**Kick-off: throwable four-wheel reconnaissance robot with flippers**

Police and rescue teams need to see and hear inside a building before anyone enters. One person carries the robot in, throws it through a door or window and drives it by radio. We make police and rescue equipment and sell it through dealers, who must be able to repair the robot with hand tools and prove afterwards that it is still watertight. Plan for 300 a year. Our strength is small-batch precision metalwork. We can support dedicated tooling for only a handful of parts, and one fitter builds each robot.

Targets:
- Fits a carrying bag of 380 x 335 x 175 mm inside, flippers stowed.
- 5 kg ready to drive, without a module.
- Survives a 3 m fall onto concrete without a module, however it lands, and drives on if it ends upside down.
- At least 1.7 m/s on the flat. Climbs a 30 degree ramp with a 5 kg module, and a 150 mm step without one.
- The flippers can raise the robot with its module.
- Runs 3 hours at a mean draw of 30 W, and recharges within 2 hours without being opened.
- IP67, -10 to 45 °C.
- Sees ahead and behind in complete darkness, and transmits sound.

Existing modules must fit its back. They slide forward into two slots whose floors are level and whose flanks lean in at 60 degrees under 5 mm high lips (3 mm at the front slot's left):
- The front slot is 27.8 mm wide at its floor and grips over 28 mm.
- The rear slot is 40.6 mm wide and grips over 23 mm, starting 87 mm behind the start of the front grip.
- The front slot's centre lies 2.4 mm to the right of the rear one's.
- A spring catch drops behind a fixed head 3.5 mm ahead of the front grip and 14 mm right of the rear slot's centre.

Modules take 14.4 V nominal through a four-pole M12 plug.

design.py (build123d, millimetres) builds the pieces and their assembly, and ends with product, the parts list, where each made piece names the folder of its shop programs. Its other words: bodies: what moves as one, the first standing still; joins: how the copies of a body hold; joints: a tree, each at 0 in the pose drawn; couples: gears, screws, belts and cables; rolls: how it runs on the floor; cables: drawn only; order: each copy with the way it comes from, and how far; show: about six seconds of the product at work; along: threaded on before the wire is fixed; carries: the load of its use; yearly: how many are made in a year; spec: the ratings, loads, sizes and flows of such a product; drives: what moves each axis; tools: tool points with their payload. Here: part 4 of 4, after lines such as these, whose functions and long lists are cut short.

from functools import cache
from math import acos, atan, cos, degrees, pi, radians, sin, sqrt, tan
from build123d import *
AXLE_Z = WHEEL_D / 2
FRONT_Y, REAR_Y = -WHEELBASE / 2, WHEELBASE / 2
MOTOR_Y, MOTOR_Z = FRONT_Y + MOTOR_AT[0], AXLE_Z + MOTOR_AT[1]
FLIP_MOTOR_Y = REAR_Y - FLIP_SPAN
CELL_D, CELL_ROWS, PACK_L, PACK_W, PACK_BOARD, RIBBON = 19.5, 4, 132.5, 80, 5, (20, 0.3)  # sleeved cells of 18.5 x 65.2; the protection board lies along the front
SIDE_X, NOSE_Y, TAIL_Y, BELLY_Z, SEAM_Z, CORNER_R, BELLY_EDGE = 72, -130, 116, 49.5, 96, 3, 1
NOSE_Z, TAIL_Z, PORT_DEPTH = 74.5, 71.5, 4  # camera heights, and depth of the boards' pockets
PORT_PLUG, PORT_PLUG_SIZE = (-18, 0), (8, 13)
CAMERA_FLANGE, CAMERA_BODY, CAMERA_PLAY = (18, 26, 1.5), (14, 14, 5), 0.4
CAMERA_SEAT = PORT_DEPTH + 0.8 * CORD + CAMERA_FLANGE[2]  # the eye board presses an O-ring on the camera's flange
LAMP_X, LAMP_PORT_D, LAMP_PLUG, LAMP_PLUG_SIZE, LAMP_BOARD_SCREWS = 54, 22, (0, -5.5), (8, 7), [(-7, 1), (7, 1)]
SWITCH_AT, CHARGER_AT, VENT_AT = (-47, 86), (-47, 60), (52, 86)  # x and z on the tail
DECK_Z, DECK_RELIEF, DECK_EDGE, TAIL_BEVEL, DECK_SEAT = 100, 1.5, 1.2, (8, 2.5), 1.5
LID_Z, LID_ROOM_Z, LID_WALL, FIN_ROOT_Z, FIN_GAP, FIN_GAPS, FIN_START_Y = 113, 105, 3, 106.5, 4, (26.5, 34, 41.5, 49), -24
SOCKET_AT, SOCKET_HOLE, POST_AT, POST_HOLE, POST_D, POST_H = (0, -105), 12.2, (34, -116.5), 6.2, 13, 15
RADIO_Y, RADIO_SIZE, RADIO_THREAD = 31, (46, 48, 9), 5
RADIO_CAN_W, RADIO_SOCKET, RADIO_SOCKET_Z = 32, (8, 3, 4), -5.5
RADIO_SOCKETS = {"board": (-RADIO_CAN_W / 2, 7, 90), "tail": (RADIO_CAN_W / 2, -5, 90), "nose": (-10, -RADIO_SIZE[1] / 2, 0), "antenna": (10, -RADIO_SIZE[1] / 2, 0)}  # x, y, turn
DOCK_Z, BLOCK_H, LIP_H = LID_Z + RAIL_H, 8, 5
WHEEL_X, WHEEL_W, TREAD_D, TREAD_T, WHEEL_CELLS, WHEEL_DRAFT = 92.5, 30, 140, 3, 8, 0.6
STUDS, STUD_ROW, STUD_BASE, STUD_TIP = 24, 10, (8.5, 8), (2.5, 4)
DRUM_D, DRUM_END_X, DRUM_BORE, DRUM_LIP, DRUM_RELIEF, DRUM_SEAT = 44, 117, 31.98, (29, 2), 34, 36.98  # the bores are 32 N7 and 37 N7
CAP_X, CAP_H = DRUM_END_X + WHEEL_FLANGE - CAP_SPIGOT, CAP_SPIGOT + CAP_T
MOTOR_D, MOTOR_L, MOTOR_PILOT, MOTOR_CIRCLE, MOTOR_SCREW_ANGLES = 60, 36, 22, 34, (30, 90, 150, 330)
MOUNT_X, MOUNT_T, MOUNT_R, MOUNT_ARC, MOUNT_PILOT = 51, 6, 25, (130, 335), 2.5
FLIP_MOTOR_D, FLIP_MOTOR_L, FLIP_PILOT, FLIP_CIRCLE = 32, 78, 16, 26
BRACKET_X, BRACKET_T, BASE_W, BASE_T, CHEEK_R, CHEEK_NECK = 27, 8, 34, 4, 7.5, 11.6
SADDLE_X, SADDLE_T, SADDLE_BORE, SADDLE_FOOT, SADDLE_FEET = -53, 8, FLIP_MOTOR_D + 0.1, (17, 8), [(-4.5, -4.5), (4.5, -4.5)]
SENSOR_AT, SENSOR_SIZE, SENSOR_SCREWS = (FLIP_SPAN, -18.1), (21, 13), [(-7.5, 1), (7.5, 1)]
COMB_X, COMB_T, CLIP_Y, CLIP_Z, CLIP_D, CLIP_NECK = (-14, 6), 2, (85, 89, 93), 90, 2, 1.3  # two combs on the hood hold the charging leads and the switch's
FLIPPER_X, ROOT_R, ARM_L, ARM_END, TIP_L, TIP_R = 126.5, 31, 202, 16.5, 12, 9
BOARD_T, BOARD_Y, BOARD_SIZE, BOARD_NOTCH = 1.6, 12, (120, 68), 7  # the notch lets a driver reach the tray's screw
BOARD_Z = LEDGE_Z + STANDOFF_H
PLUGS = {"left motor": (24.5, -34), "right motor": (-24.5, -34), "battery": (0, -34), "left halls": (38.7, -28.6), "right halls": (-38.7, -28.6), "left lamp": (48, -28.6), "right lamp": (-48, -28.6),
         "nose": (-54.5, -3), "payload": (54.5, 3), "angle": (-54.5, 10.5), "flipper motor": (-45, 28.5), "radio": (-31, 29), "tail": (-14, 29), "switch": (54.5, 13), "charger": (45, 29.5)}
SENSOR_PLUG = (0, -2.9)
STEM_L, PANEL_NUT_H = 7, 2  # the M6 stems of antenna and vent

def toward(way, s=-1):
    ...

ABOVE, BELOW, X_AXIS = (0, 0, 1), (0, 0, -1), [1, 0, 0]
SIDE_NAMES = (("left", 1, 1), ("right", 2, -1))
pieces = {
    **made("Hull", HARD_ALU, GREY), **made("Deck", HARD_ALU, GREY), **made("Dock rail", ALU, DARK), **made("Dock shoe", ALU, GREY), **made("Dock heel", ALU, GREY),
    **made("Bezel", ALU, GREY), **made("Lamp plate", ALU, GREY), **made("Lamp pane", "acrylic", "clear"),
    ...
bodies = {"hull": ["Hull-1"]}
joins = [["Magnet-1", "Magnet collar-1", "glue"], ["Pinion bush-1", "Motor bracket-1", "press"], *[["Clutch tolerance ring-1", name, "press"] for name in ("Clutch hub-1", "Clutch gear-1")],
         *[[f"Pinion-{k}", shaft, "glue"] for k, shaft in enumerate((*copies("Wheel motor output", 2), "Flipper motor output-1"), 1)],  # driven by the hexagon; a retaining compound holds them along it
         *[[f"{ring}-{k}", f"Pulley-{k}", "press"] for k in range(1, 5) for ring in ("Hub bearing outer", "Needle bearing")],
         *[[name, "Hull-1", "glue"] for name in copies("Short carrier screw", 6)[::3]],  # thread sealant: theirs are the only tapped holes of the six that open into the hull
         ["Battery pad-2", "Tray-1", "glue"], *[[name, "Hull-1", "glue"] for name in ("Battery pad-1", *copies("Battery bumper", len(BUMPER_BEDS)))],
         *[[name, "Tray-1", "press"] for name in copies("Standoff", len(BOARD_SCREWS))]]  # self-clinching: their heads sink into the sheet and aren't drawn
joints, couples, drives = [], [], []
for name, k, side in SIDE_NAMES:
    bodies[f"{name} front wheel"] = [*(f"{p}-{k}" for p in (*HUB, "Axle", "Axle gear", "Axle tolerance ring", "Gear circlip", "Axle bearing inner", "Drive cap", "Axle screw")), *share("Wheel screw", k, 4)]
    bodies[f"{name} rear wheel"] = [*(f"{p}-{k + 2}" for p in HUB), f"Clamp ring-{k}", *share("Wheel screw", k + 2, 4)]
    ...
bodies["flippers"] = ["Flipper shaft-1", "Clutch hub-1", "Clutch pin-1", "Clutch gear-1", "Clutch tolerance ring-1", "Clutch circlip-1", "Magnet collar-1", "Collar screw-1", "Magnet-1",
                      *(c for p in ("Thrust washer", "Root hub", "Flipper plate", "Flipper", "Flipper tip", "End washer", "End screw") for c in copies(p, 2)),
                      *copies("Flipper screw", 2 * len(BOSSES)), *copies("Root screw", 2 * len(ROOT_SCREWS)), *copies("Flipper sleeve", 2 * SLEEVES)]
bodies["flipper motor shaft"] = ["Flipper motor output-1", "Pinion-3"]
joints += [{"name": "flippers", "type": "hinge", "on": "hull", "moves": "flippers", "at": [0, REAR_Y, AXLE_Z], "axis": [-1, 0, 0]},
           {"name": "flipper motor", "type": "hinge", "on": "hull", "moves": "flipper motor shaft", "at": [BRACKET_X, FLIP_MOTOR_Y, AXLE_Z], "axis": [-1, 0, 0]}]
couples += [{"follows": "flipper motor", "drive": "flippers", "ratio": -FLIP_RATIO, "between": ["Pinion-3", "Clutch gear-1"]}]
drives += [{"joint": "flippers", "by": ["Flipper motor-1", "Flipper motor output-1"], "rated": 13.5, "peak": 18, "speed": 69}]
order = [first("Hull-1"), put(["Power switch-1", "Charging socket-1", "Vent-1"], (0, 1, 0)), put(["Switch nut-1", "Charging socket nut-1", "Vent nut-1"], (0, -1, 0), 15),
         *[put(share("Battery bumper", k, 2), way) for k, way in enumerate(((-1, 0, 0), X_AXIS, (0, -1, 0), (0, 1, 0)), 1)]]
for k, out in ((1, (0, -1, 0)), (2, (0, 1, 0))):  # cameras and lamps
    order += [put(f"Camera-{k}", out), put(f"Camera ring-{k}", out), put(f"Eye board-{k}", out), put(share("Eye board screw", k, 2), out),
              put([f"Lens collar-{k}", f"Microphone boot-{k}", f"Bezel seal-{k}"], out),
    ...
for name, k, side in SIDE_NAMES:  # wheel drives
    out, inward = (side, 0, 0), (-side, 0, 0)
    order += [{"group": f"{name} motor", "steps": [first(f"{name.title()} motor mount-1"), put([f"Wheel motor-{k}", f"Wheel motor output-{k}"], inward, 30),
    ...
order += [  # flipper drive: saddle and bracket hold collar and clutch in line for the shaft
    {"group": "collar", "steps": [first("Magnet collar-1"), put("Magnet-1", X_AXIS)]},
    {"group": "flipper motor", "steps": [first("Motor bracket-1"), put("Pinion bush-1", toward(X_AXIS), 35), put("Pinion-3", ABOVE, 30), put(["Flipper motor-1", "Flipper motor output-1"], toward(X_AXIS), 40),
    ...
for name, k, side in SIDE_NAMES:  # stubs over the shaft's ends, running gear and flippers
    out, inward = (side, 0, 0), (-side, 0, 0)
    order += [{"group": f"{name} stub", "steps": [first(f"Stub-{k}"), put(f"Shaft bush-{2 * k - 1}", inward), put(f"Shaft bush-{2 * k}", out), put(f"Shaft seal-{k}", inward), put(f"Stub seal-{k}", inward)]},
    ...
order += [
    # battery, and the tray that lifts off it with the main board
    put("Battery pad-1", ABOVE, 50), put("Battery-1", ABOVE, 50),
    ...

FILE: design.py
def cable(d, finish, *points):
    """A cable inside the hull through (x, y, z) or (x, y, z, direction) points."""
    return {"d": d, "finish": f"{finish} rubber", "through": [["hull", list(p[:3]), *map(list, p[3:])] for p in points]}


def plug(name, height=4.3, way=ABOVE, aside=0):
    """Where a cable ends in its plug on the main board; the plugs at the edge are 8 deep."""
    return PLUGS[name][0] + aside, PLUGS[name][1] + BOARD_Y - 8 * way[1], BOARD_Z + BOARD_T + height, way


def socket(name):
    """Where a cable ends at a socket of the radio."""
    x, y, turn = RADIO_SOCKETS[name]
    way = (x / abs(x), 0, 0) if turn else FORWARD
    return x + way[0] * RADIO_SOCKET[1] / 2, RADIO_Y + y + way[1] * RADIO_SOCKET[1] / 2, LID_ROOM_Z + RADIO_SOCKET_Z, way


def lid_loop(s):
    """A service loop beside the radio."""
    return [(s * 29, 2, 100), (s * 29.5, -10, 100.5), (s * 37, -18, 101), (s * 45, -10, 101), (s * 45.5, 12, 101), (s * 42, 29, 100.5)]


def valley_loop(x):
    """A service loop between the wheel motors, from the floor up to the deck."""
    return [(x, -98, 61), (x, -86, 55), (x, -73, 57), (x, -68.5, 66), (x, -75, 74), (x, -86, 77.5), (x, -91, 86), (x, -85, 93.8), (x, -70, 95.8), (x, -48, 95.8)]


def combed(slot):
    """Along the guard's hood, through one clip of each comb."""
    return [(x, CLIP_Y[slot], CLIP_Z) for x in (COMB_X[0] - 3, COMB_X[0] + 3, COMB_X[1] - 3, COMB_X[1] + 2)]


FORWARD, BACK = (0, -1, 0), (0, 1, 0)
MOTOR_BACK_X, PLUG_IN = MOUNT_X - MOTOR_L, PORT_DEPTH + 4.3
# Rails: pack 14.4 V, 25 A at the peak of all loads, through an XT60 plug, 2 x 2 mm2, a 30 A blade fuse and four MOSFETs that the push switch works, to all three bridges and (1 A) the payload socket;
# 5 V 3 A from a step-down converter, to radio, cameras, lamps and Hall sensors; 3.3 V 0.3 A from a linear regulator, to controller, sensors and microphones.
# Wheel motors, 10 A peak: three half bridges of 40 V each, MR30 plug, 3 x 0.75 mm2; their Hall sensors: controller inputs, 5 cores.
# They brake by feeding back through the shunt, held to the same 10 A, and coast while the rail is above 18 V; a suppressor clamps it at 29 V.
# Flipper motor, 3 A peak: full bridge, 2 x 0.35 mm2; its angle board: SPI, 6 cores laid flat. Lamps and infrared LEDs: two low-side switches. Microphones: PDM inputs.
# Cameras: video and 5 V from the radio, which has a serial line to the controller. The charging socket feeds the pack with 5 A through a 7 A fuse and a diode, so its contacts are dead.
# The push switch cuts all drives, and the controller stops them when the radio link drops. The four leads to the deck have loops that let it be held 70 above the hull.
# A bundle of cores is drawn as one cable, and the latching plugs at its ends aren't drawn
cables = [
    *[cable(3.5, colour, plug("battery", 4.1, FORWARD, s * 3.6), (s * 3.6, -31, 86.8), (s * 4, -41, 89), (s * 5, -51, 92), (s * 6, -59.5, 89), (s * 7, -63, 81), (s * 8, -59.5, 73.3), (s * 9, -51, 70.3),
            (s * 9, -PACK_W / 2, 70.3, BACK)) for colour, s in (("red", -1), ("black", 1))],
    cable(1.8, "black", (CHARGER_AT[0] + 3, TAIL_Y - 11.5, CHARGER_AT[1], X_AXIS), (-37.5, 103.8, 64), (-36, 102.5, 73), (-36, 101.5, 83), (-34.5, 96, 89.3), (-30, 88.5, 90), (-23, 85.3, 90), *combed(0),
          (14, 82, 90.8), (16.5, 74, 94), (17.5, 64, 95), (22.5, 54, 95.2), (33, 47.5, 95.2), (40.5, 43, 93), plug("charger", aside=-2.5)),
    cable(1.8, "red", (CHARGER_AT[0] + 3, TAIL_Y - 9.5, CHARGER_AT[1], X_AXIS), (-35, 105.3, 64), (-33, 102.8, 73), (-32.7, 101.5, 83), (-31, 97, 89), (-25, 90.7, 90), *combed(1),
          (16.5, 85, 90.8), (20, 76, 94), (21, 65.5, 95.1), (26, 56, 95.3), (38, 51, 95.3), (45.5, 44.5, 93), plug("charger", aside=2.5)),
    cable(1.8, "black", (SWITCH_AT[0] + 4.5, TAIL_Y - 11, SWITCH_AT[1], X_AXIS), (-33, 104.7, 87), (-27, 101, 89), (-23, 95.5, 90), *combed(2),
          (18.5, 88.5, 90.8), (23.3, 78, 94.2), (24.5, 67, 95.3), (30, 58.5, 95.3), (43, 55, 95.3), (52, 45.5, 95.3), (54.3, 31, 94), plug("switch")),
    cable(2.2, "red", plug("flipper motor", 7), (-48, 43, 95.3), (-55.5, 50, 94), (-59.3, 58, 87.5), (-58, 64, 81), (BRACKET_X - FLIP_MOTOR_L, FLIP_MOTOR_Y + 3, 79)),
    cable(1, "grey", plug("angle"), (-55.5, 26, 92.5), (-60, 42, 89), (-61.7, 58, 79), (-61.8, 72, 66), (-61.8, 82, 59), (-61.6, 88.5, 56.8),
          (SADDLE_X - BOARD_T - 4.3, FLIP_MOTOR_Y + SENSOR_AT[0], AXLE_Z + SENSOR_AT[1] + SENSOR_PLUG[1], X_AXIS)),
    cable(2, "grey", plug("nose"), (-52, 6, 93.5), (-40, -6, 96), (-20, -16, 94), (-4, -30, 93), (-0.8, -55, 92), (-0.5, -78, 82), (-3, -97, 76), (-15, -110, 75), (PORT_PLUG[0], NOSE_Y + PLUG_IN, NOSE_Z, FORWARD)),
    cable(2, "grey", plug("tail"), (-13, 45, 93), (-7, 56, 94.7), (0, 66, 94.7), (9, 80, 93.8), (14, 91, 93.8), (17.3, 99.5, 89), (18, 101.6, 81), (18, 102.8, 74), (-PORT_PLUG[0], TAIL_Y - PLUG_IN, TAIL_Z, BACK)),
    cable(2.2, "grey", socket("board"), (-25, 32.5, 99), (-28.5, 20, 99.5), *lid_loop(-1), (-34, 39, 96), plug("radio")),
    cable(2, "black", socket("tail"), (25, 20.5, 99), *lid_loop(1), (31, 47, 99.5), (17, 60, 98), (7, 72, 96.1), (1, 90, 95.2), (0.5, 102.5, 89), (0, TAIL_Y - CAMERA_SEAT - 3.5, TAIL_Z + CAMERA_BODY[1] / 2, BELOW)),
    cable(2, "black", (0, NOSE_Y + CAMERA_SEAT + CAMERA_BODY[2], NOSE_Z, BACK), (-2.5, -109, 72), *valley_loop(-5), (-8, -27, 96), (-10, -10, 98.7), socket("nose")),
    cable(1.8, "brown", socket("antenna"), (9.5, -12, 98.5), (8.5, -27, 96.2), (8.5, -55, 96), (10, -85, 86), (13, -104, 82), (26, -114, 81), (32.5, -116, 85), (*POST_AT, DECK_Z - STEM_L, ABOVE)),
    cable(2.2, "black", (*SOCKET_AT, DECK_Z - 12, BELOW), (1.5, -104.5, 75), *valley_loop(4), (8, -30, 93.3), (20, -16, 94), (40, -2, 96), (52, 11.5, 94), plug("payload"))]
for name, _, s in SIDE_NAMES:
    cables += [cable(3.4, "black", plug(f"{name} motor", 2.5, FORWARD), (s * 23.8, -28, 85.1), (s * 18.5, -36, 85.3), (s * 12.3, -43.5, 85.3), (s * 10.9, -53, 85.2), (s * MOTOR_BACK_X, -63, MOTOR_Z)),
               cable(2, "grey", plug(f"{name} halls"), (s * 36, -19.5, 93.5), (s * 24, -29, 94.5), (s * 13.5, -42, 94), (s * 11.8, -54, 93.5), (s * MOTOR_BACK_X, -64, 93)),
               cable(1.4, "white", plug(f"{name} lamp"), (s * 47, -20, 92), (s * 42, -29, 89), (s * 30, -35, 81.5), (s * 18, -38.5, 80), (s * 13, -47, 78.5), (s * 13, -70, 72), (s * 13, -96, 68), (s * 20, -109, 67),
                     (s * 42, -117.6, 69), (s * 51.5, -118.3, 69), (s * LAMP_X, NOSE_Y + PLUG_IN, NOSE_Z + LAMP_PLUG[1], FORWARD))]

# A flat landing from 3 m crushes each wheel by 20 mm, at 3400 N and 330 g; upside down the dock lies 21.5 inside the wheels.
# One on two wheels crushes them by 27 mm, at 7000 N; the bezels lie 32 inside, or 28 when it is tilted, the pulleys' flanges 33.5. It may fall on the outer row of studs.
# One on the side crushes a flipper by 13 mm, at 670 g, and bears on its root and on the front wheel.
TREAD_X, INWARD = WHEEL_X + WHEEL_W / 2, toward(X_AXIS)
LANDING = [*({"on": pulley, "newtons": 7000, "way": list(ABOVE), "at": [TREAD_X + STUD_ROW, y, AXLE_Z - DRUM_D / 2]} for pulley, y in (("Pulley-1", FRONT_Y), ("Pulley-3", REAR_Y))),
           {"on": "Root hub-1", "newtons": 25000, "way": INWARD, "at": [FLIPPER_X, REAR_Y, AXLE_Z]}, {"on": "Drive cap-1", "newtons": 15000, "way": INWARD, "at": [CAP_X + CAP_H, FRONT_Y, AXLE_Z]},
           *({"on": "Battery-1", "newtons": newtons, "way": list(way)} for newtons, way in ((1400, ABOVE), (1400, FORWARD), (2800, X_AXIS)))]

product = {
    "name": "Throwable four-wheel reconnaissance robot with flippers",
    "yearly": 300,
    "pieces": pieces,
    "bodies": bodies,
    "joins": joins,
    "joints": joints,
    "couples": couples,
    "drives": drives,
    "tools": [{"on": "Dock shoe-1", "at": [0, 0, DOCK_Z + BLOCK_H], "payload_kg": 5}],
    "carries": [{"on": ["Dock shoe-1", "Dock heel-1"], "newtons": 50}],
    "rolls": {"along": [0, -1, 0], "wheels": [["left drive", "Wheel-1"], ["right drive", "Wheel-2"], ["left rear", "Wheel-3"], ["right rear", "Wheel-4"]]},
    "cables": cables,
    "order": order,
    "show": [{"move": {"roll": 250, "flippers": 60}, "seconds": 1.2}, {"light": True, "seconds": 0.4}, {"move": {"flippers": 190, "roll": 400}, "seconds": 2},
             {"move": {"flippers": 0, "roll": 0}, "seconds": 2.8}],
    "spec": {"size": [300, 337, 155], "grams": 5000, "volts": 14.4, "watts": 30, "run_hours": 3, "ip": 67, "loads": [*LANDING, {"joint": "flippers", "newton_metres": 18}]},
}
